**Cobot palletizer station: product brief**

**Who and why**
- The national health-supply agency is tendering for its depots, where staff lift cartons onto pallets by hand.
- We offer a palletizing station: a collaborative robot arm that takes cartons from the end of a conveyor and stacks them beside people.
- 300 stations a year.

**The work**
- Cartons up to 10 kg, 400 × 300 mm, 200 to 350 mm high, often dusty or taped across the top.
- Two pallets, 1,200 × 800 × 144 mm. A full one may wait while the other is filled.
- Stacks to 1.3 m above the floor, over the whole pallet.
- Eight cartons a minute.

**Site**
- Floor space with both pallets: 1.8 × 2.3 m, not counting the arm's sweep.
- At most 250 kg. Stands on uneven concrete, held by M12 anchors.
- 230 V, 16 A single-phase socket, 1,800 W continuous. Compressed air at 6 bar.
- Indoors, 5 to 40 °C. The arm is closed to dust and splashes (IP54).

**Safety and standards**
- No fence. Safety functions to PL d.
- The carton stays held if power fails.
- Tool face to ISO 9409-1-50-4-M6, so that depots can fit other grippers.

**Service**
- A depot electrician changes control parts with hand tools, from catalogue stock.

**Cost**
- Works cost aim €21,000. The agency compares bids on price once every figure is proven.

**Who makes it**
- We are machine builders with our own sheet-metal and machining shop.
- The tooling budget covers simple moulds, but no dies for large metal parts.
- Two fitters build the arms, on benches.

## Design

**Two pallets inside 2.3 metres**

I start with the floor. Pallets set end-on to a spine about 400 mm wide need 0.4 + 2 × 1.2 = 2.8 m, which is too much. With their long sides against the spine they need 410 + 2 × 800 = 2,010 mm. So the base is a narrow spine with a pallet on each side, and everything else stands on it: arm in the middle, a cabinet on each side of it, operator mast at one end.

Next comes the height. The farthest carton centre lies 450 mm along and 855 mm out, 966 mm from the arm's axis. I choose links of 615 and 590 mm, 1,205 mm from shoulder to wrist. The hand sits 137.5 mm to one side of the arm's upright axis, so the arm must span √(966² − 137.5²) = 956 mm in its own plane. That leaves √(1,205² − 956²) = 733 mm of rise. The shoulder is at 922 mm and the cup lips hang 181 mm under the wrist, so the highest carton top there is 1.47 m. A lifting column would only pay above that. It costs a drive, guides and a moving cable, so the price aim settles it: a fixed column.

The column is 120 mm square tube with 8 mm wall, I ≈ 7.2 × 10⁶ mm⁴. At the shoulder's peak of 430 N m it bends by 430,000 × 575 / (210,000 × 7.2 × 10⁶) = 0.00016 rad, or 0.2 mm at 1.3 m. An 80 × 5 mm tube has a fifth of that stiffness and gives 1 mm. The rails are 50 × 90 × 5 mm tube. The feet put the tipping line 360 mm from the arm, so 200 kg resists with 200 × 9.81 × 0.36 = 706 N m against about 260 from the stretched arm and its load. That needs no ballast; the anchors take emergency stops and knocks.

**Six joints from one pattern**

The load at the tool face is 12 kg, carton plus gripper. Each joint is a cartridge: frameless motor, strain wave gear with crossed roller bearing, brake, two encoders and a drive board, all round a hollow shaft. Rated torque is motor torque × ratio × 0.75.

- **Base:** turning has no gravity load. Reaching 120°/s in 0.3 s takes 12 × 1.21² × 7 = 123 N m for the load, perhaps 200 with the links. It has 430 N m peak.
- **Shoulder:** the load alone asks 12 × 9.81 × 1.205 = 142 N m. With the links I estimate 260, against 3.2 × 120 × 0.75 = 288, rated 280.
- **Elbow:** 12 × 9.81 × 0.59 = 69 N m from the load, about 114 with links and an outstretched hand. Rated 120.
- **Forearm roll:** the hand hangs 105 mm beside the forearm, so 12 × 9.81 × 0.105 = 12 N m. While the base speeds up, a tall carton swinging under the wrist adds 10 × 1.21 × 7 × 0.36 = 30. Rated 31, peak 55.
- **Wrist pitch:** no gravity load while the tool points down. Rated 31.
- **Tool roll:** spinning a carton takes a few newton metres. Rated 31.

The forearm's output bearing also carries the overhang, 12 × 9.81 × 0.5 = 59 N m before the links' own weight. A wrist-size bearing would be the weak spot, so this joint gets a size 20 gear with an 88 mm bearing in front of the same motor as the size 17 wrists. Base and shoulder share size 32. Three motor sizes therefore serve six joints, which helps both cost and spares.

Five housings, 150, 122 and 80 mm across, are cast in A356 and machined; the forearm joint's is turned. Solid billet would waste most of the metal, and dies are out of budget. The links are turned 6061 tube with bonded, pinned ends; only the forearm's near end is screwed, so that it comes off to uncover the joint. At its bored seat the 120 mm upper arm sees 430,000 / 36,000 = 12 MPa, so stiffness sets the size. Every joint enters the next link as a spigot held by radial screws under a silicone ring; one screw stands 5° out of step, so a link fits one way only. The moulded PC-ABS caps close on foam gaskets, and lip seals close the turning gaps.

The arm's cables stay inside. Outside they would snag cartons and limit the turns. Loose cores and a 4 mm air line run through a steel tube in each hollow shaft, with a slack loop before the tie that fixes them to the output; at the last joint the air line ends in a rotary union instead. There are no hard stops, so software limits protect these lines.

**Holding a dusty carton**

One large cup loses everything on a tape edge. I use six 62 mm bellows cups spanning 314 × 232 mm, inside the carton's top. At only 0.3 bar of vacuum each holds 30,000 × 0.00302 = 91 N, together 543 N against the carton's 98 N. A 1.2 mm jet in each stem limits what an uncovered cup leaks. The ejector's valve is open without current, so the vacuum outlasts a power cut for as long as compressed air arrives.

**Metal cut flat, faced where the arm stands**

Base, column and mast are mostly S235, sawn or laser-cut, folded and welded. Welding warps them, so the pedestal pad and foot plate start at 20 mm and are faced to 18, the top plate from 15 to 12. The cabinets are 1.5 mm sheet. Inside, bought devices clip to 35 mm rails, and a 48 V, 31 A supply feeds the arm. Three laser scanners stand low, at two corners and behind the mast; a fence would take floor that we don't have. Stops run on two channels to a safety controller, which cuts torque through each drive board and two contactors.

Assembly goes weldments first, then cables under the deck, then the cabinets. The arm is built on a bench from the foot outward, with finished leads drawn through and the caps last. It is hoisted over the column while its plug is drawn down the column, under the deck and up into the tall cabinet. The gripper follows.

**Where it holds and where it gives**

- **10 kg:** not shown yet. Stretched out, the shoulder needs 260 of its 280 N m and the elbow 114 of 120, both with estimated links. The links must be weighed and the sums redone; if they come out too high, the motors must grow. Holding a 300 mm carton with its top turned sideways takes 98 × 0.33 = 32 N m at the wrist, over its 31, so cartons travel upright.
- **400 × 300 mm cartons:** met in size; the grip on dust and tape is to be tested.
- **1.3 m over the whole pallet, with a full one waiting:** missed in part. Height is met at 1.47 m. But the shoulder's cap reaches about 275 mm from the arm's axis and the pallets begin at 205, so above 0.84 m the nearest 100 mm of the pallet must stay free, 70 for the cap and 30 for leaning cartons. The guides must set both pallets 100 mm farther out. There the gripper would strike them with the shoulder swung 110° from the pose drawn, so the shoulder's travel and what limits it are to be worked out with them. The arm then spans √(450² + 955² − 137.5²) = 1,047 mm, which still allows √(1,205² − 1,047²) + 922 − 181 = 1,338 mm; the flatter arm's path is to be checked.
- **Eight a minute:** to be tested. Two 90° swings take about 2 s of the 7.5.
- **Floor space:** met, about 1.58 × 2.01 m, or 2.21 m with the pallets moved, of 1.8 × 2.3 m.
- **250 kg:** to be tested. The model is estimated at 200. Guides and covers 100 mm wider, in 4 and 2 mm sheet, add 2 × 1.23 × 0.1 × 0.006 × 7,850 = 12, which leaves 38 for battery and air tank.
- **Uneven concrete, M12 anchors:** not shown. On its four levelling feet the base can rise 7 mm at the cross beam and 19 mm at the mast end before the anchor tabs' slots run out. We must ask the agency how uneven its floors are, and work out the anchors' pull.
- **1,800 W:** to be tested. It is (1,488 + 84) / 0.9 = 1,750 W if the supplies reach 90 %, but too much if they fall below 87 %. The 16 A socket is enough: at the drive supply's 47 A peak the station draws (2,256 + 84) / 0.9 / 230 = 11.3 A.
- **Compressed air at 6 bar:** not shown. The pressure lost in the long 4 mm line to the ejector must be worked out, and the line widened if too little arrives.
- **IP54 arm, 5 to 40 °C, PL d without a fence:** to be tested, with PL d also worked out for each safety function. Open vent slots would let dust into the low cabinet, so an outlet filter covers its vent.
- **Carton held without power:** missed. The cups hold while air pressure lasts, but the compressor may stop too. A battery and an air tank with a check valve must let the arm set the carton down; both are to be sized, with charging inside 1,800 W.
- **Tool face:** met, with four M6 threads on a 50 mm circle, a 31.5 mm pilot and a 6 mm pin hole.
- **Hand-tool service from catalogue stock:** met in the cabinets, missed in the arm, whose drive and tool boards are our own. We stock these as listed spares; does the agency accept that? The doors and main switch face the front pallet, which must be away. A switch within reach is missed too: it must move to the mast, where its box and a way for the mains apart from the signal cables are to be worked out. The supply plug has to stay within reach.
- **€21,000:** not costed, which must be done before we bid. The fixed column, shared joints, folded sheet and castings without dies serve it.
- **300 a year:** not shown. Each of the two fitters has 150 arms to build, so the first ones must be timed.

Two more faults stay open. Without power, a trapped person must push the arm against its brakes with roughly 360 N. The battery must also power free-drive, in which the motors carry the arm. And a truck coming from the mast end must carry its pallet over foot stems 86 mm high, so those feet must move inward and their cross bar, 55 mm high, must be shortened to clear the lane. Once the guides stand 305 mm out, a 580 mm bar does it: its feet end 292 mm from the middle.

The model you see next still lacks the wider guides, the shoulder's limit that goes with them, the shorter cross bar, the battery, the air tank and the switch on the mast. We release it for building only once they are in.

design.py (build123d, millimetres) builds the pieces and their assembly, and ends with product, the parts list, where each made piece names the folder of its shop programs. Part 1 of 5:

FILE: design.py
"""Cobot palletizer station: a six-axis arm with a vacuum gripper on a steel base, with two cabinets and an operator mast."""

import math
from functools import cache
from types import SimpleNamespace as Sizes

from build123d import *


# ---------------------------------------------------------------- fits and threads
SLIP = 0.04  # off the shaft of a pilot
LOCATE = 0.02  # off the shaft of a pilot that centres the gear
PRESS = 0.01  # on the shaft of a bearing seat
HUB_PRESS = 0.03  # off the bore of a hub on a thin tube
TUBE_PRESS = 0.02  # on that tube's seat
PIN_PRESS = 0.02  # off the reamed hole of a dowel pin
BOND = 0.1  # off the shaft of a bonded seat
SEAT_PLAY = 0.1  # off a cartridge in its housing
LEAD_IN = 0.5
EDGE_BREAK = 0.3  # on the cut edges of pieces that are too long to tumble
SMALL_HOLE = 23  # holes under this size lie under a screw, bush or switch, and keep their edge
GAP = 0.5  # between the two sides of a joint
PITCH = {2.5: 0.45, 3: 0.5, 4: 0.7, 5: 0.8, 6: 1, 8: 1.25, 10: 1.5, 12: 1.75, 16: 1.5}
TAP_DRILL = {2.5: 2.05, 3: 2.5, 4: 3.3, 5: 4.2, 6: 5, 8: 6.8, 10: 8.5, 12: 10.2, 16: 14.5}
CLEAR = {2.5: 2.9, 3: 3.4, 4: 4.5, 5: 5.5, 6: 6.6, 8: 9, 10: 11, 12: 13.5}
CAP_HEAD = {2.5: (4.5, 2), 3: (5.5, 2.5), 4: (7, 3), 5: (8.5, 4), 6: (10, 5), 8: (13, 6), 12: (18, 10)}  # ISO 4762: head, key
BUTTON_HEAD = {3: (5.7, 1.65, 2), 4: (7.6, 2.2, 2.5), 5: (9.5, 2.75, 3), 6: (10.5, 3.3, 4), 8: (14, 4.4, 5)}  # ISO 7380: head, height, key
SUNK_HEAD = 2.24  # ISO 10642: head over thread diameter
SUNK_BELOW = 0.1  # a countersunk head under the floor of its groove
NUT = {5: (8, 4.7), 12: (18, 6)}  # ISO 4032 and ISO 4035: flats, height
WASHER_T = 1.6  # ISO 7089, M8
RING_NUT = 4  # the height of the nut behind a panel

# ---------------------------------------------------------------- the arm's pose and lengths
BASE_TURN = 43.5  # the shoulder's axis from the length of the base
ARM_LEAN = 5  # the upper arm from upright
FOREARM_RISE = 16.5  # the forearm above level
GRIPPER_TURN = 12  # the gripper's beam from the length of the base
MOUNT_Z = 725
UPPER_ARM = 615
FOREARM = 590

# ---------------------------------------------------------------- ports: the socket that takes an output flange, with radial screws under a ring
# play: off the spigot; the screws close this gap and clamp the two
PORT_32 = Sizes(d=148, bore=132, play=0.03, depth=17.5, land=2, groove=146, width=13.5, ring=151, screw=5, length=16, count=12)
PORT_25 = Sizes(d=120, bore=106, play=0.02, depth=15, land=1.75, groove=118, width=11.5, ring=122, screw=4, length=12, count=12)
PORT_17 = Sizes(d=78, bore=68, play=0.02, depth=11.5, land=1.25, groove=76, width=9, ring=80, screw=3, length=10, count=8)
PORT_FOREARM = Sizes(d=96, bore=82, play=0.02, depth=15, land=1.75, groove=94, width=11.5, ring=98, screw=4, length=12, count=8)
PORT_SHOULDER = Sizes(**{**vars(PORT_32), "width": 29})
PORT_ELBOW = Sizes(**{**vars(PORT_25), "width": 23, "ring": 124})
RING_STRETCH = 0.02  # of a rubber ring in its groove
PORT_LEDGE = 2.5  # the seat that the flange stops on
PORT_KEY = 5  # one screw of each port stands so many degrees out of step, so that a link goes on one way only

# ---------------------------------------------------------------- rotor shaft, brake, encoder and board, in two sets
LARGE = Sizes(name="Large", shaft=25, shaft_bore=20, tube=18, tube_end=17, tube_bore=15, tube_seal=24, bearing=37, race=28.8, seal=32, lip=30, hub=44, waves=5,
              brake=66, brake_len=20, ear=3, pillar=25, pillar_af=5.5, pillar_circle=79, pillar_screw=3, pillar_angles=(45, 135, 225, 315),
              spacer=8, board_screw=16, track=50, inner_track=31, reader=58, board=90, board_hole=22, lead_hole=7, lead_r=37, lead=2.2, lead_pitch=11, lead_turn=53)
SMALL = Sizes(name="Small", shaft=20, shaft_bore=16, tube=15, tube_end=14, tube_bore=12, tube_seal=21, bearing=32, race=23.8, seal=26, lip=24.8, hub=37, waves=4,
              brake=42, brake_len=12, ear=2, pillar=18, pillar_af=4.5, pillar_circle=51.5, pillar_screw=2.5, pillar_angles=(60, 180, 300),
              spacer=5, board_screw=12, track=37, inner_track=24, reader=40, board=59, board_hole=15, lead_hole=4.2, lead_r=23, lead=1.1, lead_pitch=3, lead_turn=33.5)
BEARING_WIDTH = 7  # 6805 and 6804
SEAL_WIDTH = 4
LIP_WIDTH = 1
PRELOAD_GAP = 0.8  # for the wave spring
WAVE = Sizes(t=0.4, squeeze=0.5)
TUBE_SEAL = Sizes(width=3, grip=0.7)  # its lip is drawn with its free bore, so much under the tube
TUBE_BUSH = Sizes(wall=1, rim=2, flange=1.5, play=0.05)  # in the encoder reader; the tube turns in it at the joint's speed
OUTPUT_SEAL = Sizes(depth=2.5, squeeze=0.2)
CENTRING = Sizes(height=2, depth=2.5)  # the motor shield's ring, and its recess in the circular spline
MAGNET_COLLAR = 2
SHAFT_STEP = 1  # the ends of a rotor shaft under its bearing seats, on the diameter
SHAFT_FLAT = 0.6
STUD_LENGTH = 8  # the thread on a pillar
CODE_RING = Sizes(height=5.5, hub=2.5, floor=3, inner=2, gap=1.5, sensor=0.6)  # gap: from the rings to the reader's board
BOARD_T = 1.6
BUSH_T = 1.5  # the plastic ring that guards the cables at the mouth of a cable tube
TUBE_SEAT = 1  # of the cable tube above that ring's flange
DOWEL = Sizes(d=3, length=8, depth=5.5)  # clocks the cartridge in its housing
WINDING = 3  # the end turns of a stator

# ---------------------------------------------------------------- the lines through the joints, and where they end
# They are loose cores. grip: radius and angle in the cable grip; row: place side by side in the slack loop; lane: angle beside the motor
LARGE.lines = dict(minus=Sizes(cores=1, core=3, grip=(3, 260), row=-5, lane=-15), air=Sizes(cores=1, core=4, grip=(3, 350), row=-1.5, lane=-10),
                   plus=Sizes(cores=1, core=3, grip=(3, 80), row=2, lane=-3), bus=Sizes(cores=5, core=1, grip=(3, 170), row=5, lane=4))
SMALL.lines = dict(air=Sizes(cores=1, core=4, grip=(2.5, 0), row=-3.3, lane=0), power=Sizes(cores=4, core=1.5, grip=(2.5, 245), row=0.5, lane=-9),
                   bus=Sizes(cores=5, core=1, grip=(2.5, 135), row=3.8, lane=9))
# The slack loop is half a turn about (x, y) under each output flange, from the cable tube to a tie. A full turn of the joint draws in 2 mm of it.
LARGE.loop, SMALL.loop = Sizes(x=14, y=18, back=4, width=13), Sizes(x=9.2, y=12.5, back=7.5, width=10.5)
TIE = Sizes(screw=3, thread=3.5, post=5, height=10.5, room=4, wall=1, width=3)
GRIP = Sizes(floor=3, rim=1, wall=1.5, barb=0.75, squeeze=0.3)
# Every plug and terminal is on top of its drive board: radius, angle and height of the lead's end. Inner ones face the shaft, outer ones the rim.
# The large board has screw terminals for ring lugs, 8 mm wide at most, which pass through the cable tubes. A lug is drawn as part of its lead
TERMINAL = Sizes(r=32, motor_r=35.5, side=7, height=8, plus=3, minus=-24)
MOTOR_ANGLE = 90
LARGE.inner = dict(air=(TERMINAL.r, LARGE.lines["air"].lane, 13), power=(20, 270, 3), bus=(20, 212, 3))
LARGE.outer = dict(air=LARGE.inner["air"], bus=(36, 30, 3), brake=(42, 245, 3), encoder=(42, 160, 2), motor=(TERMINAL.motor_r + TERMINAL.side / 2, MOTOR_ANGLE, TERMINAL.height))
for pole, angle in (("plus", TERMINAL.plus), ("minus", TERMINAL.minus)):
    LARGE.inner[pole], LARGE.outer[pole] = ((TERMINAL.r + way * TERMINAL.side / 2, angle, TERMINAL.height) for way in (-1, 1))
SMALL.inner = dict(air=(18, 0, 10), power=(13, 270, 3), bus=(13, 212, 3))
SMALL.outer = dict(air=SMALL.inner["air"], power=(27, -25, 3), bus=(27, 25, 3), brake=(27, 238, 3), encoder=(27, 146, 2), motor=(28, MOTOR_ANGLE, 1.5))

# ---------------------------------------------------------------- joints: z runs from the output face to the cap, x toward the port
J32 = Sizes(size=32, ratio=120, barrel=150, wall=5, port_z=80, seam=138, top=167, edge=10, blend=5, port=PORT_32, rear=LARGE,
            screw=5, count=12, bore=140, circle=129, race=113, hub=108, hub_circle=96, pilot=40, cup=82, centring=90, seal=146, waist=116, carrier=112,
            hub_t=5.5, bearing_t=20, spline_t=20, plate_t=5.5, flange_t=5, gear_screw=60, seat_t=18, web=6, hub_screw=25,
            stator=104, air_gap=66, stator_z=59, stator_len=32, carrier_end=104, window=44, cap_wall=2.5, cap_screw=3, cap_circle=134)
J25 = Sizes(size=25, ratio=100, barrel=122, wall=4.5, port_z=75, seam=123, top=151, edge=9, blend=5, port=PORT_25, rear=LARGE,
            screw=4, count=12, bore=113, circle=104, race=90, hub=86, hub_circle=76, pilot=36, cup=64, centring=72, seal=118, waist=94, carrier=89,
            hub_t=4.5, bearing_t=17, spline_t=16, plate_t=4.5, flange_t=4.5, gear_screw=50, seat_t=16, web=5, hub_screw=20,
            stator=82, air_gap=52, stator_z=50, stator_len=27, carrier_end=89, window=36, cap_wall=2.5, cap_screw=3, cap_circle=107)
J17 = Sizes(size=17, ratio=100, barrel=80, wall=4, port_z=46, seam=77, top=109, edge=6, blend=4, port=PORT_17, rear=SMALL,
            screw=3, count=8, bore=73, circle=66.5, race=58.5, hub=58, hub_circle=51.5, pilot=26, cup=43.5, centring=52, seal=77, waist=60, carrier=58,
            hub_t=3.5, bearing_t=12, spline_t=11, plate_t=3.5, flange_t=3, gear_screw=35, seat_t=11.5, web=4, hub_screw=16,
            stator=52, air_gap=33.5, stator_z=36.5, stator_len=20, carrier_end=67, window=18, cap_wall=2, cap_screw=2.5, cap_circle=69)
# The forearm hangs on one output bearing, so its joint has the next larger reducer in front of the wrists' motor
J20 = Sizes(**vars(J17) | dict(size=20, count=12, bore=88, circle=81, race=71, hub=70, hub_circle=62, pilot=30, cup=52, centring=60, seal=93,
                               bearing_t=17, gear_screw=40, stator_z=41.5, carrier_end=72))
for j in (J32, J25, J20, J17):
    j.motor = J17 if j is J20 else j
    j.spline_z = j.hub_t + j.bearing_t
    j.plate_z = j.spline_z + j.spline_t
    j.carrier_z = j.plate_z + j.plate_t
    j.seat_z = j.carrier_z + j.flange_t
    j.seat_thread = j.gear_screw + j.hub_t - j.seat_z + 2 * PITCH[j.screw]
    j.front_bearing_z = j.plate_z + SEAL_WIDTH + LIP_WIDTH
    j.rear_bearing_z = j.carrier_end - LIP_WIDTH - PRELOAD_GAP - BEARING_WIDTH
    j.generator_z = j.spline_z + 1
    j.reader_z = j.carrier_end + j.rear.ear + j.rear.pillar
    j.ring_z = j.reader_z - CODE_RING.gap - CODE_RING.height
    j.inner_ring_z = j.reader_z - CODE_RING.gap - CODE_RING.inner
    j.board_z = j.reader_z + BOARD_T + j.rear.spacer
    j.tube_z, j.tube_top = TUBE_SEAT - j.web, j.reader_z + BOARD_T + TUBE_BUSH.flange
    j.dowel_angle = 180
    j.loom = LARGE if j is J32 else SMALL  # the lines that pass through it
    j.beside = j.barrel / 2 - j.wall - 2.5  # where they run down beside the motor
AIR_GAP = 0.6  # between stator and magnets
PILOT_HEIGHT = 2.5  # of the output flange in the flexspline's hub

# ---------------------------------------------------------------- housings and caps
BASE_HOUSING = Sizes(j=J32, port=PORT_32, reach=95.5)  # reach: from the joint's axis to the port's face
SHOULDER_HOUSING = Sizes(j=J32, port=PORT_SHOULDER, reach=121.5)
ELBOW_HOUSING = Sizes(j=J25, port=PORT_ELBOW, reach=100)
WRIST_HOUSING = Sizes(j=J17, port=PORT_17, reach=58.5)
SEAM_TILT = 18
TOP_TILT = 5
CAP_ANGLES = (60, 180, 300)
CAP_DRAFT = 1
CAP_FLOOR = 6  # under a cap screw's head
CAP_SCREW_LENGTH = 12
CAP_SOCKET = {2.5: 6, 3: 8}  # the spot face that a cap's boss stands in
GASKET_T = 2
GASKET_GAP = 1.35
POCKET_FLOOR = 6  # the least width of a port's floor beside the barrel

# ---------------------------------------------------------------- foot, links and tool head
FOOT = Sizes(d=200, rim=20, neck_z=88, height=117, room=136, circle=170, count=6, first=2, scallop=56, scallop_circle=208, screw=8, dowel=8, dowel_depth=10,
             slot=(11, 8.05))  # the second dowel stands in a radial slot
FOOT_COVER = Sizes(d=152, t=3, recess=7, play=1, circle=144, screw=3, thread=8.5)  # shuts the foot from below
ARM_CABLE = Sizes(d=11, gland=20, thread=9, head=24, height=25, z=88, bow=(330, -65))  # power, bus and air in one sheath, from the foot to the tall cabinet
ARM_PLUG = Sizes(flange=50, t=4, pitch=38, screw=4, thread=32, neck=14, back=36, depth=22, d=40, top=45)  # at the end of that cable
ARM_TUBE = Sizes(d=120, wall=4, seat=113, lap=40, pin_angle=0)
LAP_PIN = Sizes(d=4, length=8)  # flush through each bonded lap; it sets the axes at the two ends of a link to each other
ARM_CONE = Sizes(length=31, rim=4, top=123, bore=104, mouth=110)
ARM_COLLAR = Sizes(length=5, bore=88)
ARM_TUBE.length = UPPER_ARM - SHOULDER_HOUSING.reach - ELBOW_HOUSING.reach - ARM_CONE.length - ARM_COLLAR.length
ELBOW = Sizes(drop=68, reach=82, collar=18, walls=(9.5, 6.5, 5, 5, 5, 6.5, 9.5))
SLEEVE = Sizes(d=98, straight=20, length=50, end=86, belly=95, room=67)
SLEEVE_SCREWS = Sizes(screw=3, length=8, count=12)  # under the band; the forearm's tube comes off to uncover the joint
FOREARM_TUBE = Sizes(d=80, wall=3, seat=75, lap=35, pin_angle=270)
SLEEVE_BAND = Sizes(groove=FOREARM_TUBE.d, ring=85, land=0, width=12)
WRIST_PLUG = Sizes(length=4, bore=58)
FOREARM_TUBE.length = FOREARM - ELBOW.reach - GAP - SLEEVE.length - WRIST_PLUG.length - WRIST_HOUSING.reach
TOOL = Sizes(length=54, room=62, floor=13, light_z=18, light_width=8, light_groove=74, socket=8, socket_z=35, socket_angles=(270, 30, 65), fitting=9, boss=63, boss_height=6,
             circle=50, screw=6, thread=8.5, pilot=31.5, pilot_depth=5, pin=6, pin_depth=7)  # ISO 9409-1-50-4-M6
TOOL_BOARD = Sizes(d=54, hole=12, circle=42, first=115, plug_r=17, lead_r=22, light_r=21, light_angle=225, screw=2.5, pillar=12, thread=8.8, plug_angle=180)
UNION = Sizes(screw=5, thread=4, depth=5, d=10, height=20)  # lets the air line turn in the tool head

# ---------------------------------------------------------------- gripper
HUB = Sizes(d=63, height=17, pilot_height=4, chamber=26, roof=4, seal=30, seal_width=2, seal_depth=1.15, pin_depth=4.5, port=5, ejector=8, thread=8, port_z=10, flat=0.7,
            port_angles=(292, 0, 22, 248, 180, 158), ejector_angle=90)
BEAM = Sizes(length=176, width=66, end_width=44, waist=24, corner=10, height=16, head_d=11, head_depth=10, screw=5, screw_x=77, screw_y=11)
GRIPPER = Sizes(corner_x=109, corner_y=85, middle_x=126, eye=46, web=24, tongue_x=66, plate_t=8)
STEM = Sizes(length=42, thread=16, foot=22, foot_height=7, relief=13.8, relief_width=3.15, cup_thread=9.73, cup_pitch=0.907, cup_drill=8.8, cup_depth=8, cup_floor=10.5,
             jet=1.2, jet_length=2)  # the jet keeps the vacuum up when a cup is off the carton
COLLAR = Sizes(d=34, upper=13, lower=7, hole=3, hole_depth=4)
CUP = Sizes(d=62, height=25, thread=6.5)
FITTING = Sizes(thread=4, d=10, length=16, bore=3)
EJECTOR = Sizes(neck_d=11, neck=26, length=66, width=20, height=32)
GRIPPER.beam_z = -HUB.height - BEAM.height
GRIPPER.plate_z = GRIPPER.beam_z - GRIPPER.plate_t
GRIPPER.stem_z = GRIPPER.plate_z - COLLAR.lower - STEM.foot_height - 1

# ---------------------------------------------------------------- base: x along it, the arm's axis at x = y = 0
BASE = Sizes(left=-550, right=683)
BASE.length, BASE.middle = BASE.right - BASE.left, (BASE.left + BASE.right) / 2
RAIL = Sizes(w=50, h=90, wall=5, r=8, y=130, z=66, screw=5)
RAIL.top, RAIL.inner, RAIL.outer = RAIL.z + RAIL.h / 2, RAIL.y - RAIL.w / 2, RAIL.y + RAIL.w / 2
CROSS_BEAM = Sizes(side=60, wall=5, r=8, length=900, z=62, slot=9, slot_length=220, slot_y=300, hole=18)
SLOT_NUT = Sizes(w=42, length=20, t=6, screw=8)
CROSS_BEAM.x = BASE.left - CROSS_BEAM.side / 2
END_PLATE = Sizes(t=10, hole=24, hole_z=84, scanner_y=75)
CROSS_BAR = Sizes(w=40, h=30, r=1, length=640, z=40, thread=8, anchor_thread=12)
CROSS_BAR.x = BASE.right + END_PLATE.t + CROSS_BAR.w / 2
LEVEL_FOOT = Sizes(d=64, disc=11, cone=13.5, stem=12, height=86, inset=30, block=12)
ANCHOR = Sizes(t=5, width=110, height=72, out=48, corner=12, hole=14, hole_x=32, pitch=64, screw=8, slot=35, slot_z=46, beam_z=52)
PAD = Sizes(length=230, t=18, plate=20, top=120, hole=70)
TRAY = Sizes(t=1.5, width=240, clear=10)
DECK = Sizes(t=6, width=256, screw_y=117, screws=(-560, -300, 300, 560), clear=2)
COVER = Sizes(t=2, inner=130, screw_y=142, screws=(-575, -395, 185, 320, 460, 595), edge_y=200, edge_z=72)  # its edge lies behind the guide's face
GUIDE = Sizes(t=4, y=205, bottom=15, top=68, leg=98, screws=(-520, -175, 175, 520), screw_z=88, slots=(-577, 0, 577), slot=(11, 31), slot_z=36,
              window=(50, 22), window_at=(-522, 40), relief=(345, 3), relief_x=235)
SENSOR = Sizes(w=14, depth=24, h=42, screw=3, screw_y=(182, 194), hole=10)

# ---------------------------------------------------------------- pedestal
COLUMN = Sizes(side=120, wall=8, r=12)
# Pad, foot plate and top plate are cut from thicker plate, and faced flat and parallel to 0.05 after welding; the faces stay bare
FOOT_PLATE = Sizes(side=210, t=18, plate=20, screw=12, pitch=88)
TOP_PLATE = Sizes(t=12, plate=15)
ADJUSTER = Sizes(side=15, length=40, x=125.5, y=-85, screw=6, pitch=26, jack=30, jack_z=8)  # its screw sets the foot plate square to the rails
GUSSET = Sizes(width=38, height=75, t=8, tip=4, offset=42)
COLUMN.z = PAD.top + FOOT_PLATE.t
COLUMN.length = MOUNT_Z - TOP_PLATE.t - COLUMN.z

# ---------------------------------------------------------------- cabinets: the origin is the middle of the underside, the door faces -y
SHEET = 1.5
FOOT_BAR = Sizes(w=20, h=12, screw=6, inset=35)
CABINET_Z = RAIL.top + DECK.t + FOOT_BAR.h
DOOR = Sizes(depth=10, gap=5, pivot=7, pivot_depth=5.5, notch=15, swing=100, pin=4, pin_length=10, seal=10, seal_inset=13, seal_height=20)
LUG = Sizes(d=7, width=6, height=8, top_play=0.1, bottom_play=0.5)
EYE = Sizes(r=4, t=4, length=10, play=0.1)  # in the door's corner
# A stay under the roof stops each door, 79 mm from its pivot. x runs from that pivot along the shut door, y into the cabinet
STAY = Sizes(x=110, y=24, length=220, width=16, t=5, drop=30, play=0.3)
STAY_LUG = Sizes(t=12, length=80, flat=24, tip=5, thread=9)
STAY_RAIL = Sizes(t=4, start=40, heel=14, slot_y=18, rim=8, spare=3)  # it also stiffens the door
STAY_SCREW = Sizes(size=6, thread=7, d=8, shoulder=6, head=13, height=3)
LOCK = Sizes(inset=41, thread=16, flats=14, length=14.5, barrel=12, square=8, screw=6, screw_depth=9, cam_t=8, cam_width=16, cam_reach=17, ramp=7, land=4)
LOCK.grip = DOOR.depth + DOOR.gap + SHEET  # from the door's face to the cam
ISOLATOR = Sizes(bush=22, key=3, key_reach=12.6)  # IEC 60947-5-1 hole with its keyway
LIP = Sizes(side=32, end=26)
CORNER_EDGE = 70  # the longest edge in the corners and openings of roof, floor and door
CLAMP = Sizes(base=20, height=30, bore=7, wall_at=(-42, 200), door_at=((0, -80), (50, 25)), roof_x=40)  # for the cables of the main switch
EARTH = Sizes(stud=5, length=12, flange=0.8, lug=0.8, tail=16, wall_inset=25, door_inset=70, loop=50, rail_x=280)
LOW = Sizes(name="Low", x=-398, w=400, h=235, d=170, lock_side=1, locks=(115,), feet=(-120, 130), entry=(40, -20), rails=(118,),
            grilles=((-1, 70, 106, 106), (1, 166, 122, 122)), filters=("Low outlet filter", "Controller fan"), lock="Round lock", earth_z=150, pull=(-5, 179))  # grilles: side, height, and size in y and z
TALL = Sizes(name="Tall", x=385, w=400, h=482, d=210, lock_side=-1, locks=(72, 405), feet=(-130, 150), entry=(-40, -20), rails=(370, 235, 105),
             grilles=((-1, 392, 130, 130), (1, 388, 130, 130), (1, 140, 110, 170)), filters=("Outlet filter", "Outlet filter", "Cabinet fan"),
             lock="Square lock", earth_z=110, isolator=(84, 363), inlets=(290, 248))
ENTRY = 50  # the grommets under the cabinets; the arm's plug passes through one
SOCKET_BRACKET = Sizes(t=3, x=35, y=-45, height=95, width=60, reach=40, foot=26, screw=4, screw_x=56, pitch=40)  # on the tall cabinet's floor, behind the door
GRILLE = Sizes(t=11, rim=7, neck=9, fan=38)
HANDLE = Sizes(pitch=92, height=30, bar=9, screw=5)
PULL = Sizes(w=88, h=26, depth=12, pitch=64, thread=9.5)
MOUNTING = Sizes(w=280, t=2, margin=32, standoff=10, screw=5, rail=270, nut_hole=5.4)
DEVICES = (  # on the rails; size: width, height, depth
    Sizes(piece="Arm controller", cabinet=LOW, row=0, x=-92, size=(66, 124, 115)),
    Sizes(piece="Drive supply", cabinet=LOW, row=0, x=36, size=(170, 124, 127)),
    Sizes(piece="Control supply", cabinet=TALL, row=0, x=-80, size=(40, 124, 117)),
    Sizes(piece="Circuit breaker", cabinet=TALL, row=0, x=0, size=(36, 90, 70)),
    Sizes(piece="Brake chopper", cabinet=TALL, row=0, x=92, size=(44, 124, 110)),
    Sizes(piece="Safety controller", cabinet=TALL, row=1, x=-80, size=(45, 100, 115)),
    Sizes(piece="Drive breaker", cabinet=TALL, row=1, x=-40, size=(18, 90, 70)),
    Sizes(piece="Contactor", cabinet=TALL, row=1, x=0, size=(45, 78, 100)),
    Sizes(piece="Contactor", cabinet=TALL, row=1, x=60, size=(45, 78, 100)),
    Sizes(piece="Terminal strip", cabinet=TALL, row=2, x=0, size=(220, 60, 70)),
)
TERMINAL_DEPTH, DRIVE_DEPTH = 38, 24  # from the mounting plate to the wires of a device, and to those that go to the arm
REGULATOR = Sizes(out=52, y=-62, z=165, screws=(150, 185))

# ---------------------------------------------------------------- mast and what it carries
MAST = Sizes(w=40, d=80, wall=5, r=8, top=1138, screw=8, screw_y=22, screw_z=(68, 99), notch=17, hole=16)
MAST.z, MAST.face = CROSS_BAR.z + CROSS_BAR.h / 2, CROSS_BAR.x + MAST.w / 2
NUT_PLATE = Sizes(w=63, h=58, t=10)  # in the foot of the mast
HOLDER = Sizes(t=3, width=90, z=884, height=161, screws=(25, 135), cable_z=99)
# The pendant stands in the cradle and leans back 14 degrees, with its bail behind the lower hook.
HOLDER.cheek = ((72, 0), (95, 3), (128, 13), (128, 20), (124, 36), (118, 36), (121, 22.5), (87, 14), (78, 50), (43, 50), (26, 122), (60, 122), (54.5, 144), (48.5, 144),
                (51, 128), (26, 128), (26, 156), (43, 156), (37, 170), (26, 173), (26, 161))
BUTTON_BOX = Sizes(depth=82, width=80, height=168, z=702, buttons=(148, 107, 66), stop=27, screws=((-28, 45), (28, 128)), cable_z=86, lid=14)
STOP_HEAD = 36
HOOK = Sizes(t=3, width=40, z=538, rise=55, reach=39, tip=42, screws=(10, 36))
LAMP = Sizes(t=4, post_t=6, width=40, post_z=1080, screws=(12, 36), swivel_z=1170, shelf_z=1207, reach=44, d=44, height=56, stem=16, stem_length=10, stud=25)
PENDANT = Sizes(x=1022, z=1277, w=416, h=318, r=36, front=16, back=18, front_edge=7, back_edge=8, wall=3.2, draft=1.5, window=(362, 229), window_y=-12, tape=0.8,
                stop=(158, 130), key=(108, 130), bosses=((-196, -90), (196, -90), (-196, 90), (196, 90), (0, 140), (-60, -145), (60, -145)), cable=7)
ENABLING = Sizes(at=(-150, 0), thread=16, length=18)  # under the fingers of the holding hand
CORD_GRIP = Sizes(y=-143, pitch=18, width=8, t=3, rib=2, squeeze=1.2, hole=3.8, boss=7.2, depth=11)  # a bar that pinches the pendant's cable on a rib
PENDANT.cable_z = -PENDANT.cable / 2 - 2
CORD_GRIP.gap = PENDANT.cable - CORD_GRIP.squeeze
CORD_GRIP.z = PENDANT.cable_z + CORD_GRIP.gap / 2
PENDANT_BLOCK = Sizes(y=-129, size=(40, 12, 16), lead_z=-1.5)  # the terminals of the pendant's cable
BAIL = Sizes(d=6, pitch=120, height=14, r=4, y=-34, screw=3, thread=6)  # on the pendant's back, for the holder's hooks

# ---------------------------------------------------------------- rubber bushes in the cables' holes: hole and length
EDGE_BUSHES = {"Edge bush": (SENSOR.hole, END_PLATE.t), "Short edge bush": (SENSOR.hole, 3), "Beam bush": (CROSS_BEAM.hole, CROSS_BEAM.wall),
               "Mast bush": (MAST.hole, MAST.wall + 3), "Mast foot bush": (END_PLATE.hole, END_PLATE.t + MAST.wall + NUT_PLATE.t)}

# ---------------------------------------------------------------- scanners
SCANNER = Sizes(side=86, corner=8, body=32, neck=54, head=70, height=66, out=54, reach=325, screw=4, screw_pitch=30, screw_z=15)
SCANNER_ARM = Sizes(t=4, z=20, height=72, tip=22, flange=49, heel=27, wide=120, lap=110, nose=26, screw=5, screws=(15, 40, 70, 95), screw_z=47, cable=(55, 70))
SCANNER_SHELF = Sizes(t=4, y=135, width=70, bottom=27, top=83, reach=28, scanner_x=7, screws=(-22, 0, 22))  # behind the mast, clear of the pallet's lane
SCANNER_BRACKET = Sizes(t=3, foot=6, height=52, width=60, front=36, tail=38, tab=50, tab_height=25, screw=5, screws=((-23, 8), (-8, 23)), cable_x=18)


# ================================================================ features that many pieces share
UP = (Align.CENTER, Align.CENTER, Align.MIN)
DOWN = (Align.CENTER, Align.CENTER, Align.MAX)
FLIP = Rot(180, 0, 0)


def tan(degrees):
    return math.tan(math.radians(degrees))


def polar(radius, degrees, z=0):
    return Vector(radius * math.cos(math.radians(degrees)), radius * math.sin(math.radians(degrees)), z)


def spread(count, first=None):
    """Even angles round a circle; they straddle the x axis unless the first is given."""
    return [(180 / count if first is None else first) + 360 * k / count for k in range(count)]


def on_circle(diameter, angles, z=0):
    return [Pos(polar(diameter / 2, a, z)) for a in angles]


def radial(diameter, angles, z=0):
    """Places on a cylinder, with their z pointing outward."""
    return [Rot(0, 0, a) * Pos(diameter / 2, 0, z) * Rot(0, 90, 0) for a in angles]


def profile(*corners):
    """The half section of a round piece from (diameter, z) corners; a third number chamfers that corner."""
    points = [Vector(c[0] / 2, c[1]) for c in corners]
    outline = []
    for k, corner in enumerate(corners):
        here, sides = points[k], (points[k - 1], points[(k + 1) % len(points)])
        outline += [here + (side - here).normalized() * corner[2] for side in sides] if len(corner) > 2 else [here]
    with BuildSketch(Plane.XZ) as section:
        with BuildLine():
            Polyline(*outline, close=True)
        make_face()
    return section.sketch


def disc(diameter, z0, z1, bore=0, mode=Mode.ADD):
    """A round slab or ring about the z axis."""
    revolve(profile((bore, z0), (diameter, z0), (diameter, z1), (bore, z1)), Axis.Z, mode=mode)


def block(x0, x1, y0, y1, z0, z1, mode=Mode.ADD):
    with Locations(((x0 + x1) / 2, (y0 + y1) / 2, (z0 + z1) / 2)):
        Box(abs(x1 - x0), abs(y1 - y0), abs(z1 - z0), mode=mode)


def drill(places, diameter, depth):
    with Locations(*places):
        Cylinder(diameter / 2, depth, align=DOWN, mode=Mode.SUBTRACT)


def tap(places, size, depth, through=False):
    """Threads, plain at their major diameter; a blind one is drilled two pitches deeper."""
    drill(places, size, depth)
    if not through:
        drill(places, TAP_DRILL[size], depth + 2 * PITCH[size])


def countersink(places, size, depth):
    mouth, hole = SUNK_HEAD * size + 2 * SUNK_BELOW, CLEAR[size]
    with BuildPart() as cutter:
        revolve(profile((0, -depth), (hole, -depth), (hole, (hole - mouth) / 2), (mouth + 0.06, 0.03), (0, 0.03)), Axis.Z)
    with Locations(*places):
        add(cutter.part, mode=Mode.SUBTRACT)


def port_angles(p):
    first, *others = spread(p.count)
    return [first + PORT_KEY, *others]


def port_screws(p):
    """The radial screws of a port whose face lies at z = 0."""
    return radial(p.groove - 2 * SUNK_BELOW, port_angles(p), -p.depth / 2)


def cut_port(p, at=Location()):
    """Bore, ring groove and countersunk holes of a port whose face lies at z = 0 of at."""
    bore = profile((0, -p.depth), (p.bore, -p.depth), (p.bore, -LEAD_IN), (p.bore + 2 * LEAD_IN, 0), (0, 0))
    groove = profile((p.groove, -p.land), (p.d + 2, -p.land), (p.d + 2, -p.land - p.width), (p.groove, -p.land - p.width))
    axis = Axis(at.position, Plane(at).z_dir)
    revolve(bore.moved(at), axis, mode=Mode.SUBTRACT)
    revolve(groove.moved(at), axis, mode=Mode.SUBTRACT)
    countersink([at * place for place in radial(p.groove, port_angles(p), -p.depth / 2)], p.screw, (p.groove - p.bore) / 2 + 1)


def tap_spigot(p, inside, z):
    """The radial threads of a spigot that stands in port p, through to its inside."""
    tap(radial(p.bore, port_angles(p), z), p.screw, (p.bore - inside) / 2 + 0.5, through=True)


def facing(way, *points):
    """Places whose z points that way."""
    return [Plane(point, z_dir=way).location for point in points]


def folded(plane, t, *line):
    """The section of a folded sheet, from its middle line; the inner radius is one thickness."""
    points = [Vector(p) for p in line]
    ways = [(b - a).normalized() for a, b in zip(points, points[1:])]
    lefts = [Vector(-w.Y, w.X) for w in ways]
    mitres = [lefts[0], *((a + b) / (1 + a.dot(b)) for a, b in zip(lefts, lefts[1:])), lefts[-1]]
    turns = [a.cross(b).Z for a, b in zip(ways, ways[1:])]
    with BuildSketch(plane) as section:
        with BuildLine():
            sides = [[p + m * side * t / 2 for p, m in zip(points, mitres)] for side in (1, -1)]
            Polyline(*sides[0], *sides[1][::-1], close=True)
        make_face()
        for side, corners in zip((1, -1), sides):
            for corner, turn in zip(corners[1:], turns):
                fillet(section.vertices().sort_by_distance(corner)[0], t if side * turn > 0 else 2 * t)
    return section.sketch


def cut_edges(part, t):
    """The square outside edges along the cuts of a sheet piece, each with the direction that it points to."""
    sides, found = {}, {}
    for face in part.faces():
        for edge in face.edges():
            sides.setdefault(edge, []).append(face)
    for edge, faces in sides.items():
        middle = edge.position_at(0.5)
        a, b = (face.normal_at(middle) for face in (faces[0], faces[-1]))
        across_sheet = edge.geom_type == GeomType.LINE and edge.length < t + 0.01
        small_hole = edge.is_closed and edge.length < math.pi * SMALL_HOLE
        if abs(a.dot(b)) < 0.1 and not across_sheet and not small_hole and not part.is_inside(middle + (a - b) * 0.1):
            found[edge] = a + b
    return found


def edges_broken(blank, t, corner=0):
    """A sheet piece with both edges of each cut chamfered. Edges shorter than corner may run into a fold, so only the straight ones are bevelled."""
    with BuildPart() as piece:
        add(blank)
        cuts = cut_edges(piece.part, t)
        chamfer([edge for edge in cuts if edge.length > corner], EDGE_BREAK)
        for edge in (edge for edge in cuts if edge.length <= corner and edge.geom_type == GeomType.LINE):
            with Locations(Plane(edge.center(), x_dir=cuts[edge], z_dir=edge.tangent_at())):
                Box(EDGE_BREAK * math.sqrt(2), 2 * EDGE_BREAK, edge.length, mode=Mode.SUBTRACT)
    return piece.part


def break_ends(part, axis):
    """Deburrs both sawn ends of a bar, and of a tube inside and out."""
    ends = part.faces().sort_by(axis)
    chamfer(ends[0].edges() + ends[-1].edges(), EDGE_BREAK)


def box_section(plane, w, h, wall, r):
    with BuildSketch(plane) as section:
        RectangleRounded(w, h, r)
        RectangleRounded(w - 2 * wall, h - 2 * wall, r - wall, mode=Mode.SUBTRACT)
    return section.sketch


def across(diameter, depth):
    """A hexagon of so much across its flats, drawn at that height."""
    with BuildSketch(Plane.XY.offset(depth)) as hexagon:
        RegularPolygon(diameter / 2, 6, major_radius=False)
    return hexagon.sketch


# ================================================================ standard parts
@cache
def cap_screw(size, length):
    head, key = CAP_HEAD[size]
    with BuildPart() as screw:
        revolve(profile((0, -length), (size, -length), (size, 0), (head, 0), (head, size), (0, size)), Axis.Z)
        extrude(across(key, size), -0.55 * size, mode=Mode.SUBTRACT)
    return screw.part


@cache
def button_screw(size, length):
    head, height, key = BUTTON_HEAD[size]
    with BuildPart() as screw:
        revolve(profile((0, -length), (size, -length), (size, 0), (head, 0), (0.9 * head, 0.4 * height), (0.45 * head, height), (0, height)), Axis.Z)
        extrude(across(key, height), -0.6 * height, mode=Mode.SUBTRACT)
    return screw.part


@cache
def sunk_screw(size, length):
    head = SUNK_HEAD * size
    with BuildPart() as screw:
        revolve(profile((0, -length), (size, -length), (size, (size - head) / 2), (head, 0), (0, 0)), Axis.Z)
        extrude(across(BUTTON_HEAD[size][2], 0), -0.44 * size, mode=Mode.SUBTRACT)
    return screw.part


@cache
def nut(size):
    flats, height = NUT[size]
    with BuildPart() as piece:
        extrude(across(flats, 0), height)
        disc(size, 0, height, mode=Mode.SUBTRACT)
    return piece.part


@cache
def ring(bore, outside, height):
    """A washer, sleeve, band or bearing ring."""
    with BuildPart() as piece:
        disc(outside, 0, height, bore)
    return piece.part


@cache
def dowel(diameter, length):
    with BuildPart() as pin:
        revolve(profile((0, 0), (diameter, 0, diameter / 10), (diameter, length, diameter / 10), (0, length)), Axis.Z)
    return pin.part


@cache
def tapping_screw(size, length):
    head = 1.9 * size
    with BuildPart() as screw:
        revolve(profile((0, -length), (0.2 * size, -length), (size, 0.8 * size - length), (size, 0), (head, 0), (head, 0.82 * size, 0.3 * size), (0, 0.82 * size)), Axis.Z)
    return screw.part


@cache
def o_ring(bore, cord):
    with BuildPart() as part:
        Torus((bore + cord) / 2, cord / 2)
    return part.part


# ================================================================ joint cartridges: bought parts
def gear_holes(j, z):
    return on_circle(j.circle, spread(j.count), z)


def hub_holes(j, z):
    return on_circle(j.hub_circle, spread(j.count, 0), z)


def hub_thread(j):
    return j.hub_screw - j.web - j.hub_t + 1.5


def cut_flatted_bore(r, z0, z1, play):
    """A hub's bore for the flatted end of the rotor shaft."""
    end = r.shaft - SHAFT_STEP + play
    with BuildSketch(Plane.XY.offset(z0)) as bore:
        Circle(end / 2)
        with Locations((end / 2 - SHAFT_FLAT, 0)):
            Rectangle(end, end, align=(Align.MIN, Align.CENTER), mode=Mode.SUBTRACT)
    extrude(bore.sketch, z1 - z0, mode=Mode.SUBTRACT)


def output_outer_ring(j):
    """The crossed roller bearing's fixed ring, with the vee of its raceway."""
    mid, vee, inside = j.hub_t + j.bearing_t / 2, j.bearing_t / 10, j.race + 0.4
    with BuildPart() as part:
        revolve(profile((inside, j.hub_t), (j.bore - SLIP, j.hub_t, LEAD_IN), (j.bore - SLIP, j.spline_z, LEAD_IN), (inside, j.spline_z),
                        (inside, mid + vee), (inside + 2 * vee, mid), (inside, mid - vee)), Axis.Z)
        drill(gear_holes(j, j.spline_z), CLEAR[j.screw], j.bearing_t)
    return part.part


def output_inner_ring(j):
    mid, vee, end = j.hub_t + j.bearing_t / 2, j.bearing_t / 10, j.spline_z - 0.5
    with BuildPart() as part:
        revolve(profile((j.cup + 1.5, j.hub_t), (j.race, j.hub_t), (j.race, mid - vee), (j.race + 2 * vee, mid), (j.race, mid + vee), (j.race, end), (j.cup + 1.5, end)), Axis.Z)
        drill([place * FLIP for place in hub_holes(j, j.hub_t)], j.screw, hub_thread(j))
    return part.part


def circular_spline(j):
    """The recess in its back is ground true to its teeth, and centres the motor."""
    recess = j.plate_z - CENTRING.depth
    with BuildPart() as part:
        revolve(profile((j.cup + 1.4, j.spline_z), (j.bore - SLIP, j.spline_z, LEAD_IN), (j.bore - SLIP, j.plate_z, LEAD_IN), (j.centring, j.plate_z),
                        (j.centring, recess), (j.cup + 1.4, recess)), Axis.Z)
        drill(gear_holes(j, j.plate_z), CLEAR[j.screw], j.spline_t)
    return part.part


def flexspline(j):
    """The thin cup with its toothed band, on the hub that the output flange is screwed to."""
    bore, floor, mouth = j.rear.tube + 1, j.hub_t + 1.5, j.plate_z - 1
    with BuildPart() as part:
        revolve(profile((j.pilot, 0), (j.hub, 0), (j.hub, j.hub_t), (j.pilot + 6, j.hub_t), (j.pilot + 6, floor - 0.7), (j.cup, floor - 0.7), (j.cup, j.generator_z),
                        (j.cup + 1, j.generator_z), (j.cup + 1, mouth), (j.cup - 1.2, mouth), (j.cup - 1.2, floor), (bore, floor), (bore, PILOT_HEIGHT + 0.5), (j.pilot, PILOT_HEIGHT + 0.5)), Axis.Z)
        drill(hub_holes(j, j.hub_t), CLEAR[j.screw], j.hub_t)
    return part.part


def wave_generator(j):
    """The cam in its thin ball bearing, with a nose for the seal that keeps the grease out of the hollow shaft."""
    outside, end = j.cup - 1.6, j.plate_z - 1.5
    with BuildPart() as part:
        disc(outside, j.generator_z, end)
        for z in (j.generator_z, end - 1):
            disc(0.95 * outside, z, z + 1, 0.8 * outside, Mode.SUBTRACT)
        cut_flatted_bore(j.rear, j.generator_z, end, LOCATE)
        disc(j.rear.tube_seal + 5, tube_seal_z(j), j.generator_z, j.rear.tube_seal)
    return part.part


def tube_seal_z(j):
    return j.generator_z - TUBE_SEAL.width - 1


def stator(j):
    """Twelve coils on a laminated ring."""
    z0, z1, width = j.stator_z + WINDING, j.stator_z + j.stator_len - WINDING, (j.stator - j.air_gap) / 2
    with BuildPart() as part:
        disc(j.stator - BOND, z0, z1, j.air_gap)
        with BuildSketch(Plane.XY.offset(j.stator_z)) as coils:
            with PolarLocations((j.stator + j.air_gap) / 4 + 0.5, 12):
                Rectangle(width - 4.5, 0.23 * j.air_gap)
        extrude(coils.sketch, j.stator_len)
    return part.part


def magnet_seat(r):
    return r.shaft + 3


def rotor(j):
    """Ten magnets on a steel yoke."""
    z0, z1, outside = j.stator_z + WINDING, j.stator_z + j.stator_len - WINDING, j.air_gap - 2 * AIR_GAP
    with BuildPart() as part:
        disc(outside, z0, z1, magnet_seat(j.rear) + BOND)
        with Locations((0, 0, z0)):
            with PolarLocations(outside / 2, 10):
                Box(4, 1, z1 - z0, align=UP, mode=Mode.SUBTRACT)
    return part.part


def lip_seal(bore, outside, width):
    web = 0.75 * width
    with BuildPart() as part:
        revolve(profile((bore, width / 4), (bore + 2.5, web), (outside - 2, web), (outside - 2, 0), (outside, 0), (outside, width), (bore + 1.5, width), (bore, width / 2)), Axis.Z)
    return part.part


def output_seal(j):
    """Sits in the housing's mouth; its lip is drawn a little into the face of the next link, on which it runs."""
    lip = -GAP - OUTPUT_SEAL.squeeze
    with BuildPart() as part:
        revolve(profile((j.bore, OUTPUT_SEAL.depth), (j.seal, OUTPUT_SEAL.depth), (j.seal, 1), (j.bore + 2, 1), (j.seal - 0.6, lip), (j.seal - 1.6, lip), (j.bore, 1)), Axis.Z)
    return part.part


def wave_spring(r):
    """Drawn at its free height, so its waves reach into the bearing and the carrier's lip that they press on."""
    rise = PRELOAD_GAP + WAVE.squeeze - WAVE.t
    with BuildLine() as rims:
        for diameter in (r.bearing - 5, r.bearing - 0.4):
            Spline(*(polar(diameter / 2, a, rise * math.cos(math.radians(r.waves * a / 2)) ** 2) for a in spread(8 * r.waves, 0)), periodic=True)
    with BuildPart() as spring:
        add(Solid.extrude(Face.make_surface_from_curves(*rims.edges()), (0, 0, WAVE.t)))
    return spring.part


def pillar_holes(r, z):
    return on_circle(r.pillar_circle, r.pillar_angles, z)


def eared(r, diameter, z):
    """A disc with an ear at each pillar."""
    width = r.pillar_af + 1.5
    with BuildSketch(Plane.XY.offset(z)) as outline:
        Circle(diameter / 2)
        for a in r.pillar_angles:
            SlotCenterPoint(polar(r.pillar_circle / 2 - 4, a), polar(r.pillar_circle / 2, a), width)
    return outline.sketch


def brake_disc_z(r):
    return r.brake_len - 4


def brake_body(r):
    """Coil and armature, and the cover plate on three posts; the springs close it."""
    slot = brake_disc_z(r)
    with BuildPart() as part:
        extrude(eared(r, r.brake, 0), r.ear)
        disc(r.brake, 0, r.brake_len)
        disc(r.brake + 1, slot - 0.2, slot + 2.2, mode=Mode.SUBTRACT)
        with Locations(*on_circle(r.brake - 4, spread(3, 0), slot - 0.2)):
            Cylinder(1.5, 2.4, align=UP)
        disc(r.shaft + 6, 0, r.brake_len, mode=Mode.SUBTRACT)
        drill(pillar_holes(r, r.ear), CLEAR[r.pillar_screw], r.ear)
    return part.part


def brake_disc(r):
    """Floats on the shaft's flat, between armature and cover plate."""
    with BuildPart() as part:
        disc(r.shaft + 4.5, 1, r.brake_len)
        disc(r.brake - 8, brake_disc_z(r), brake_disc_z(r) + 2)
        cut_flatted_bore(r, 1, r.brake_len, SLIP)
    return part.part


def motor_encoder_ring(r):
    """Goes on until its floor meets the shaft's end."""
    c = CODE_RING
    with BuildPart() as part:
        disc(r.track, 0, c.height, r.shaft_bore)
        disc(r.inner_track + 2, c.floor, c.height, mode=Mode.SUBTRACT)
        cut_flatted_bore(r, 0, c.hub, SLIP)
    return part.part


def encoder_reader(r):
    """A board with two opposite sensors over each ring, so that a ring's run-out cancels."""
    with BuildPart() as part:
        extrude(eared(r, r.reader, 0), BOARD_T)
        disc(r.tube_end + 2 * TUBE_BUSH.wall + SLIP, 0, BOARD_T, mode=Mode.SUBTRACT)
        with Locations(*((0, side * radius, 0) for side in (1, -1) for radius in (r.inner_track / 2 - 2, r.track / 2 - 3))):
            Box(4, 3, CODE_RING.sensor, align=DOWN)
        drill(pillar_holes(r, BOARD_T), CLEAR[r.pillar_screw], BOARD_T)
    return part.part


def tube_bush(r):
    """Centres the reader on the cable tube, and then bears the tube's end."""
    b, bore = TUBE_BUSH, r.tube_end + TUBE_BUSH.play
    with BuildPart() as part:
        disc(r.tube_end + 2 * b.wall, 0, BOARD_T, bore)
        disc(r.tube_end + 2 * b.rim, BOARD_T, BOARD_T + b.flange, bore)
    return part.part


def cable_bush(r):
    bore, neck = r.tube_bore, r.tube_end - BOND
    with BuildPart() as part:
        revolve(profile((bore, TUBE_SEAT), (neck, TUBE_SEAT), (neck, 0), (bore + 10, 0), (bore + 10, -BUSH_T), (bore, -BUSH_T, 1.2)), Axis.Z)
    return part.part


def ring_of(line):
    """The radius on which a line's cores lie."""
    return line.core / 2 / math.sin(math.pi / line.cores) if line.cores > 1 else 0


def cable_grip(r, lines):
    """Snaps into the middle of a drive board; it fixes the lines to the case and keeps them 1.5 mm off the cable tube. Drawn with its free holes."""
    g, hole = GRIP, r.board_hole
    top, bell = BOARD_T + g.rim, hole - 2 * g.wall
    with BuildPart() as grip:
        revolve(profile((0, -g.floor), (hole - 1, -g.floor), (hole + 2 * g.barb, 0), (hole, 0), (hole, BOARD_T), (hole + 2 * g.rim, BOARD_T), (hole + 2 * g.rim, top),
                        (bell, top, g.rim), (bell, 0), (0, 0)), Axis.Z)
        for line in lines.values():
            drill([Pos(polar(*line.grip))], line.core + 2 * ring_of(line) - g.squeeze, g.floor)
    return grip.part


def cable_tie(r):
    """A tie on a post; it fixes the lines to the output flange, side by side along x."""
    t = TIE
    with BuildPart() as tie:
        disc(t.screw, -t.thread, 0)
        disc(t.post, 0, t.height - t.room / 2 - t.wall / 2)
        with BuildSketch(Plane.XZ):
            with Locations((0, t.height)):
                SlotOverall(r.loop.width + 2 * t.wall, t.room + 2 * t.wall)
                SlotOverall(r.loop.width, t.room, mode=Mode.SUBTRACT)
        extrude(amount=t.width / 2, both=True)
    return tie.part


def pillar(r, height):
    with BuildPart() as part:
        extrude(across(r.pillar_af, 0), height)
        disc(r.pillar_screw, -STUD_LENGTH, 0)
        disc(r.pillar_screw, height - STUD_LENGTH, height, mode=Mode.SUBTRACT)
    return part.part


# ================================================================ joint cartridges: made parts
def flange_pocket(j):
    return j.hub_circle + CAP_HEAD[j.screw][0] + 1


def tie_seat(j, z):
    return [Pos(2 * j.loom.loop.x, j.loom.loop.y - 1, z)]

def output_flange(j, p):
    """Screwed to the flexspline's hub, and from the side into the port of the next link."""
    end, spigot, r = -GAP - p.depth, p.bore - p.play, j.rear
    with BuildPart() as flange:
        revolve(profile((flange_pocket(j), end, LEAD_IN), (spigot, end, LEAD_IN), (spigot, -GAP, LEAD_IN), (j.hub, -GAP), (j.hub, 0), (j.pilot - SLIP, 0),
                        (j.pilot - SLIP, PILOT_HEIGHT, LEAD_IN), (r.tube_end - HUB_PRESS, PILOT_HEIGHT, 0.2),
                        (r.tube_end - HUB_PRESS, -j.web, 0.3), (flange_pocket(j), -j.web)), Axis.Z)
        drill(hub_holes(j, 0), CLEAR[j.screw], j.web)
        tap(tie_seat(j, 0), TIE.screw, j.web, through=True)
        tap_spigot(p, flange_pocket(j), -GAP - p.depth / 2)
    return flange.part


def make_output_flange_32():
    return output_flange(J32, PORT_32)


def make_output_flange_25():
    return output_flange(J25, PORT_25)


def make_output_flange_17():
    return output_flange(J17, PORT_17)


def make_forearm_flange():
    return output_flange(J20, PORT_FOREARM)


def motor_shield(j):
    """Closes the motor toward the gear: a ring into the circular spline and the shaft seal in front, rotor bearing and a pilot into the carrier behind."""
    r, lip, pilot_end = j.rear, j.plate_z + SEAL_WIDTH, j.carrier_z + 3
    end, nose = j.front_bearing_z + BEARING_WIDTH, j.plate_z - CENTRING.height
    with BuildPart() as shield:
        revolve(profile((r.seal, j.plate_z, LEAD_IN), (j.cup + 3, j.plate_z), (j.cup + 3, nose, 0.3), (j.centring - LOCATE, nose, LEAD_IN), (j.centring - LOCATE, j.plate_z),
                        (j.bore - SEAT_PLAY, j.plate_z, LEAD_IN), (j.bore - SEAT_PLAY, j.carrier_z, LEAD_IN), (j.stator - LOCATE, j.carrier_z),
                        (j.stator - LOCATE, pilot_end, LEAD_IN), (r.hub, pilot_end), (r.hub, end, LEAD_IN), (r.bearing - PRESS, end, LEAD_IN), (r.bearing - PRESS, j.front_bearing_z),
                        (r.lip, j.front_bearing_z), (r.lip, lip), (r.seal, lip)), Axis.Z)
        drill(gear_holes(j, j.carrier_z), CLEAR[j.screw], j.plate_t)
    return shield.part


def make_motor_shield_32():
    return motor_shield(J32)


def make_motor_shield_25():
    return motor_shield(J25)


def make_motor_shield_20():
    return motor_shield(J20)


def make_motor_shield_17():
    return motor_shield(J17)


def dowel_hole(j, z):
    return on_circle(j.circle, [j.dowel_angle], z)


def lead_hole(r, z):
    return on_circle(2 * r.lead_r, [MOTOR_ANGLE], z)


def motor_carrier(j):
    """A cup for the stator; its floor holds the rear bearing and carries brake, encoder and board."""
    r, ledge, lip = j.rear, j.stator_z + j.stator_len - WINDING, j.carrier_end - LIP_WIDTH
    floor = j.carrier_end - j.rear_bearing_z
    with BuildPart() as carrier:
        revolve(profile((j.stator, j.carrier_z, LEAD_IN), (j.bore - SEAT_PLAY, j.carrier_z, LEAD_IN), (j.bore - SEAT_PLAY, j.seat_z, LEAD_IN), (j.carrier, j.seat_z),
                        (j.carrier, j.carrier_end, LEAD_IN), (r.bearing - 5, j.carrier_end), (r.bearing - 5, lip), (r.bearing + SLIP, lip),
                        (r.bearing + SLIP, j.rear_bearing_z, LEAD_IN), (j.stator - 1.5, j.rear_bearing_z), (j.stator - 1.5, ledge), (j.stator, ledge)), Axis.Z)
        drill(gear_holes(j, j.seat_z), CLEAR[j.screw], j.flange_t)
        drill(dowel_hole(j, j.seat_z), DOWEL.d + 0.1, j.flange_t)
        drill(lead_hole(r, j.carrier_end), r.lead_hole, floor)
        tap(pillar_holes(r, j.carrier_end), r.pillar_screw, pillar_thread(r))
    return carrier.part


def pillar_thread(r):
    return STUD_LENGTH - r.ear + 0.8


def make_motor_carrier_32():
    return motor_carrier(J32)


def make_motor_carrier_25():
    return motor_carrier(J25)


def make_motor_carrier_20():
    return motor_carrier(J20)


def make_motor_carrier_17():
    return motor_carrier(J17)


def shaft_flats(j):
    """From and to, for the wave generator and for brake and encoder."""
    return (j.generator_z, j.plate_z - 1.5), (j.carrier_end + 1, j.ring_z + CODE_RING.hub)


def magnet_stop(j):
    return j.stator_z + j.stator_len - WINDING


def rotor_shaft(j):
    """The magnet ring is bonded on against a collar."""
    r, stop = j.rear, magnet_stop(j)
    (start, front), (back, end) = shaft_flats(j)
    tip, seat, middle = r.shaft - SHAFT_STEP, r.shaft + PRESS, magnet_seat(r)
    with BuildPart() as shaft:
        revolve(profile((r.shaft_bore, start), (tip, start, 0.3), (tip, front), (seat, front + 1), (seat, j.front_bearing_z + BEARING_WIDTH),
                        (middle, j.front_bearing_z + BEARING_WIDTH, 0.3), (middle, stop), (middle + MAGNET_COLLAR, stop), (middle + MAGNET_COLLAR, stop + MAGNET_COLLAR),
                        (middle, stop + MAGNET_COLLAR), (middle, j.rear_bearing_z, 0.3), (seat, j.rear_bearing_z),
                        (seat, back - 1), (tip, back), (tip, end, 0.3), (r.shaft_bore, end)), Axis.Z)
        for z0, z1 in shaft_flats(j):
            block(tip / 2 - SHAFT_FLAT, tip, -tip, tip, z0, z1, Mode.SUBTRACT)
    return shaft.part


def make_rotor_shaft_32():
    return rotor_shaft(J32)


def make_rotor_shaft_25():
    return rotor_shaft(J25)


def make_rotor_shaft_17():
    return rotor_shaft(J17)


def cable_tube(j):
    """Guards the cables from the rotor, and brings the output's angle back to the encoder; flange and code ring sit against its shoulders."""
    r, seat = j.rear, j.rear.tube_end + TUBE_PRESS
    with BuildPart() as tube:
        revolve(profile((r.tube_bore, j.tube_z), (seat, j.tube_z, 0.3), (seat, PILOT_HEIGHT), (r.tube, PILOT_HEIGHT), (r.tube, j.inner_ring_z),
                        (r.tube_end, j.inner_ring_z), (r.tube_end, j.tube_top, 0.3), (r.tube_bore, j.tube_top, 0.3)), Axis.Z)
    return tube.part


def make_cable_tube_32():
    return cable_tube(J32)


def make_cable_tube_25():
    return cable_tube(J25)


def make_cable_tube_20():
    return cable_tube(J20)


def make_cable_tube_17():
    return cable_tube(J17)


def screw_terminals():
    """Net, thread, place and direction of those on a large board; plus and minus differ in thread, so that their lugs can't be swapped."""
    t = TERMINAL
    return [("+48V", 4, polar(t.r, t.plus, BOARD_T), t.plus), ("GND", 3, polar(t.r, t.minus, BOARD_T), t.minus),
            *(("PHASE_" + phase, 3, Vector(LARGE.lead_pitch * (k - 1), t.motor_r, BOARD_T), MOTOR_ANGLE) for k, phase in enumerate("UVW"))]


def drive_board(r, terminals=()):
    with BuildPart() as board:
        disc(r.board, 0, BOARD_T, r.board_hole)
        drill(pillar_holes(r, BOARD_T), r.pillar_screw + 0.2, BOARD_T)
        for _, screw, place, _ in terminals:
            drill([Pos(place)], screw + 0.2, BOARD_T)
    return board.part


def make_large_drive_board():
    return drive_board(LARGE, screw_terminals())


def make_small_drive_board():
    return drive_board(SMALL)


# ================================================================ housings, caps and rings
def port_of(h):
    """The face of a housing's port, with z pointing out of it."""
    return Pos(h.reach, 0, h.j.port_z) * Rot(0, 90, 0)


def seam_of(j, lift=0):
    return Plane(Pos(0, 0, j.seam) * Rot(0, -SEAM_TILT, 0)).offset(lift)


def socket_z(j, angle):
    """The floor of the spot face for a cap screw, just under the seam."""
    return round(j.seam + (polar(j.cap_circle / 2, angle).X - CAP_SOCKET[j.cap_screw] / 2) * tan(SEAM_TILT) - 1)


def cap_sockets(j, lift=0):
    return [Pos(polar(j.cap_circle / 2, a, socket_z(j, a) + lift)) for a in CAP_ANGLES]


def cap_thread(j):
    return CAP_SCREW_LENGTH - CAP_FLOOR + 2 * PITCH[j.cap_screw]


def housing_outside(h, stock=0):
    """Barrel and port, blended; stock lengthens the three ends."""
    j = h.j
    with BuildPart() as outside:
        with Locations(Rot(0, 0, 180) * Pos(0, 0, -stock - 10)):
            Cylinder(j.barrel / 2, j.top + stock + 30, align=UP)
        with Locations(port_of(h) * Pos(0, 0, stock)):
            Cylinder(h.port.d / 2, h.reach + stock, align=DOWN)
        fillet(outside.edges(Select.NEW), j.blend)
        split(bisect_by=Plane.XY.offset(-stock))
        split(bisect_by=seam_of(j, stock), keep=Keep.BOTTOM)
    return outside.part


def housing_room(h, stock=0, past=0):
    """The hollow: gear bore, waist, motor room with three ribs, and the port's pocket with its cable window."""
    j, pocket = h.j, h.port.bore - 2 * PORT_LEDGE
    inside, waist_end, top = j.barrel - 2 * j.wall, j.seat_z + j.seat_t, j.seam + j.barrel / 2 * tan(SEAM_TILT) + past
    rib = CAP_SOCKET[j.cap_screw] + 1.5
    floor = math.sqrt((j.barrel / 2) ** 2 - (pocket / 2 - POCKET_FLOOR) ** 2)
    with BuildPart() as room:
        with Locations(port_of(h) * Pos(0, 0, past)):
            Cylinder(pocket / 2, h.reach + past - floor, align=DOWN)
        disc(j.barrel, 0, top, mode=Mode.SUBTRACT)
        revolve(profile((0, -past), (j.bore - 2 * stock, -past), (j.bore - 2 * stock, j.seat_z - stock), (j.waist - 2 * stock, j.seat_z - stock),
                        (j.waist - 2 * stock, waist_end), (inside, waist_end, 3), (inside, top), (0, top)), Axis.Z)
        with BuildSketch(Plane.XY.offset(waist_end)) as ribs:
            for a in CAP_ANGLES:
                SlotCenterPoint(polar(j.cap_circle / 2 + 0.5, a), polar(j.cap_circle / 2, a), rib)
        extrude(ribs.sketch, top - waist_end, mode=Mode.SUBTRACT)
        window = (min(waist_end + 3.5, j.port_z - 5), j.port_z + 0.42 * pocket)
        with BuildSketch(Plane.YZ.offset(j.waist / 2 - 5)) as opening:
            with Locations((0, sum(window) / 2)):
                RectangleRounded(j.window, window[1] - window[0], 5)
        extrude(opening.sketch, (j.barrel - j.waist) / 2 + 6)
    return room.part


def cut_cartridge_seat(j):
    """The rebate for the output seal, the lead-in of the gear bore, and the threads and dowel hole in its shoulder."""
    floor = OUTPUT_SEAL.depth
    revolve(profile((0, 0), (j.seal, 0), (j.seal, floor), (j.bore + 2 * LEAD_IN, floor), (j.bore, floor + LEAD_IN), (0, floor + LEAD_IN)), Axis.Z, mode=Mode.SUBTRACT)
    tap([place * FLIP for place in gear_holes(j, j.seat_z)], j.screw, j.seat_thread)
    drill([place * FLIP for place in dowel_hole(j, j.seat_z)], DOWEL.d - PIN_PRESS, DOWEL.depth + 0.3)


def housing(h):
    j = h.j
    with BuildPart() as part:
        add(housing_outside(h))
        add(housing_room(h), mode=Mode.SUBTRACT)
        cut_port(h.port, port_of(h))
        cut_cartridge_seat(j)
        drill(cap_sockets(j, 10), CAP_SOCKET[j.cap_screw], 10)
        tap(cap_sockets(j), j.cap_screw, cap_thread(j))
    return part.part


def make_base_housing():
    return housing(BASE_HOUSING)


def make_shoulder_housing():
    return housing(SHOULDER_HOUSING)


def make_elbow_housing():
    return housing(ELBOW_HOUSING)


def make_wrist_housing():
    return housing(WRIST_HOUSING)
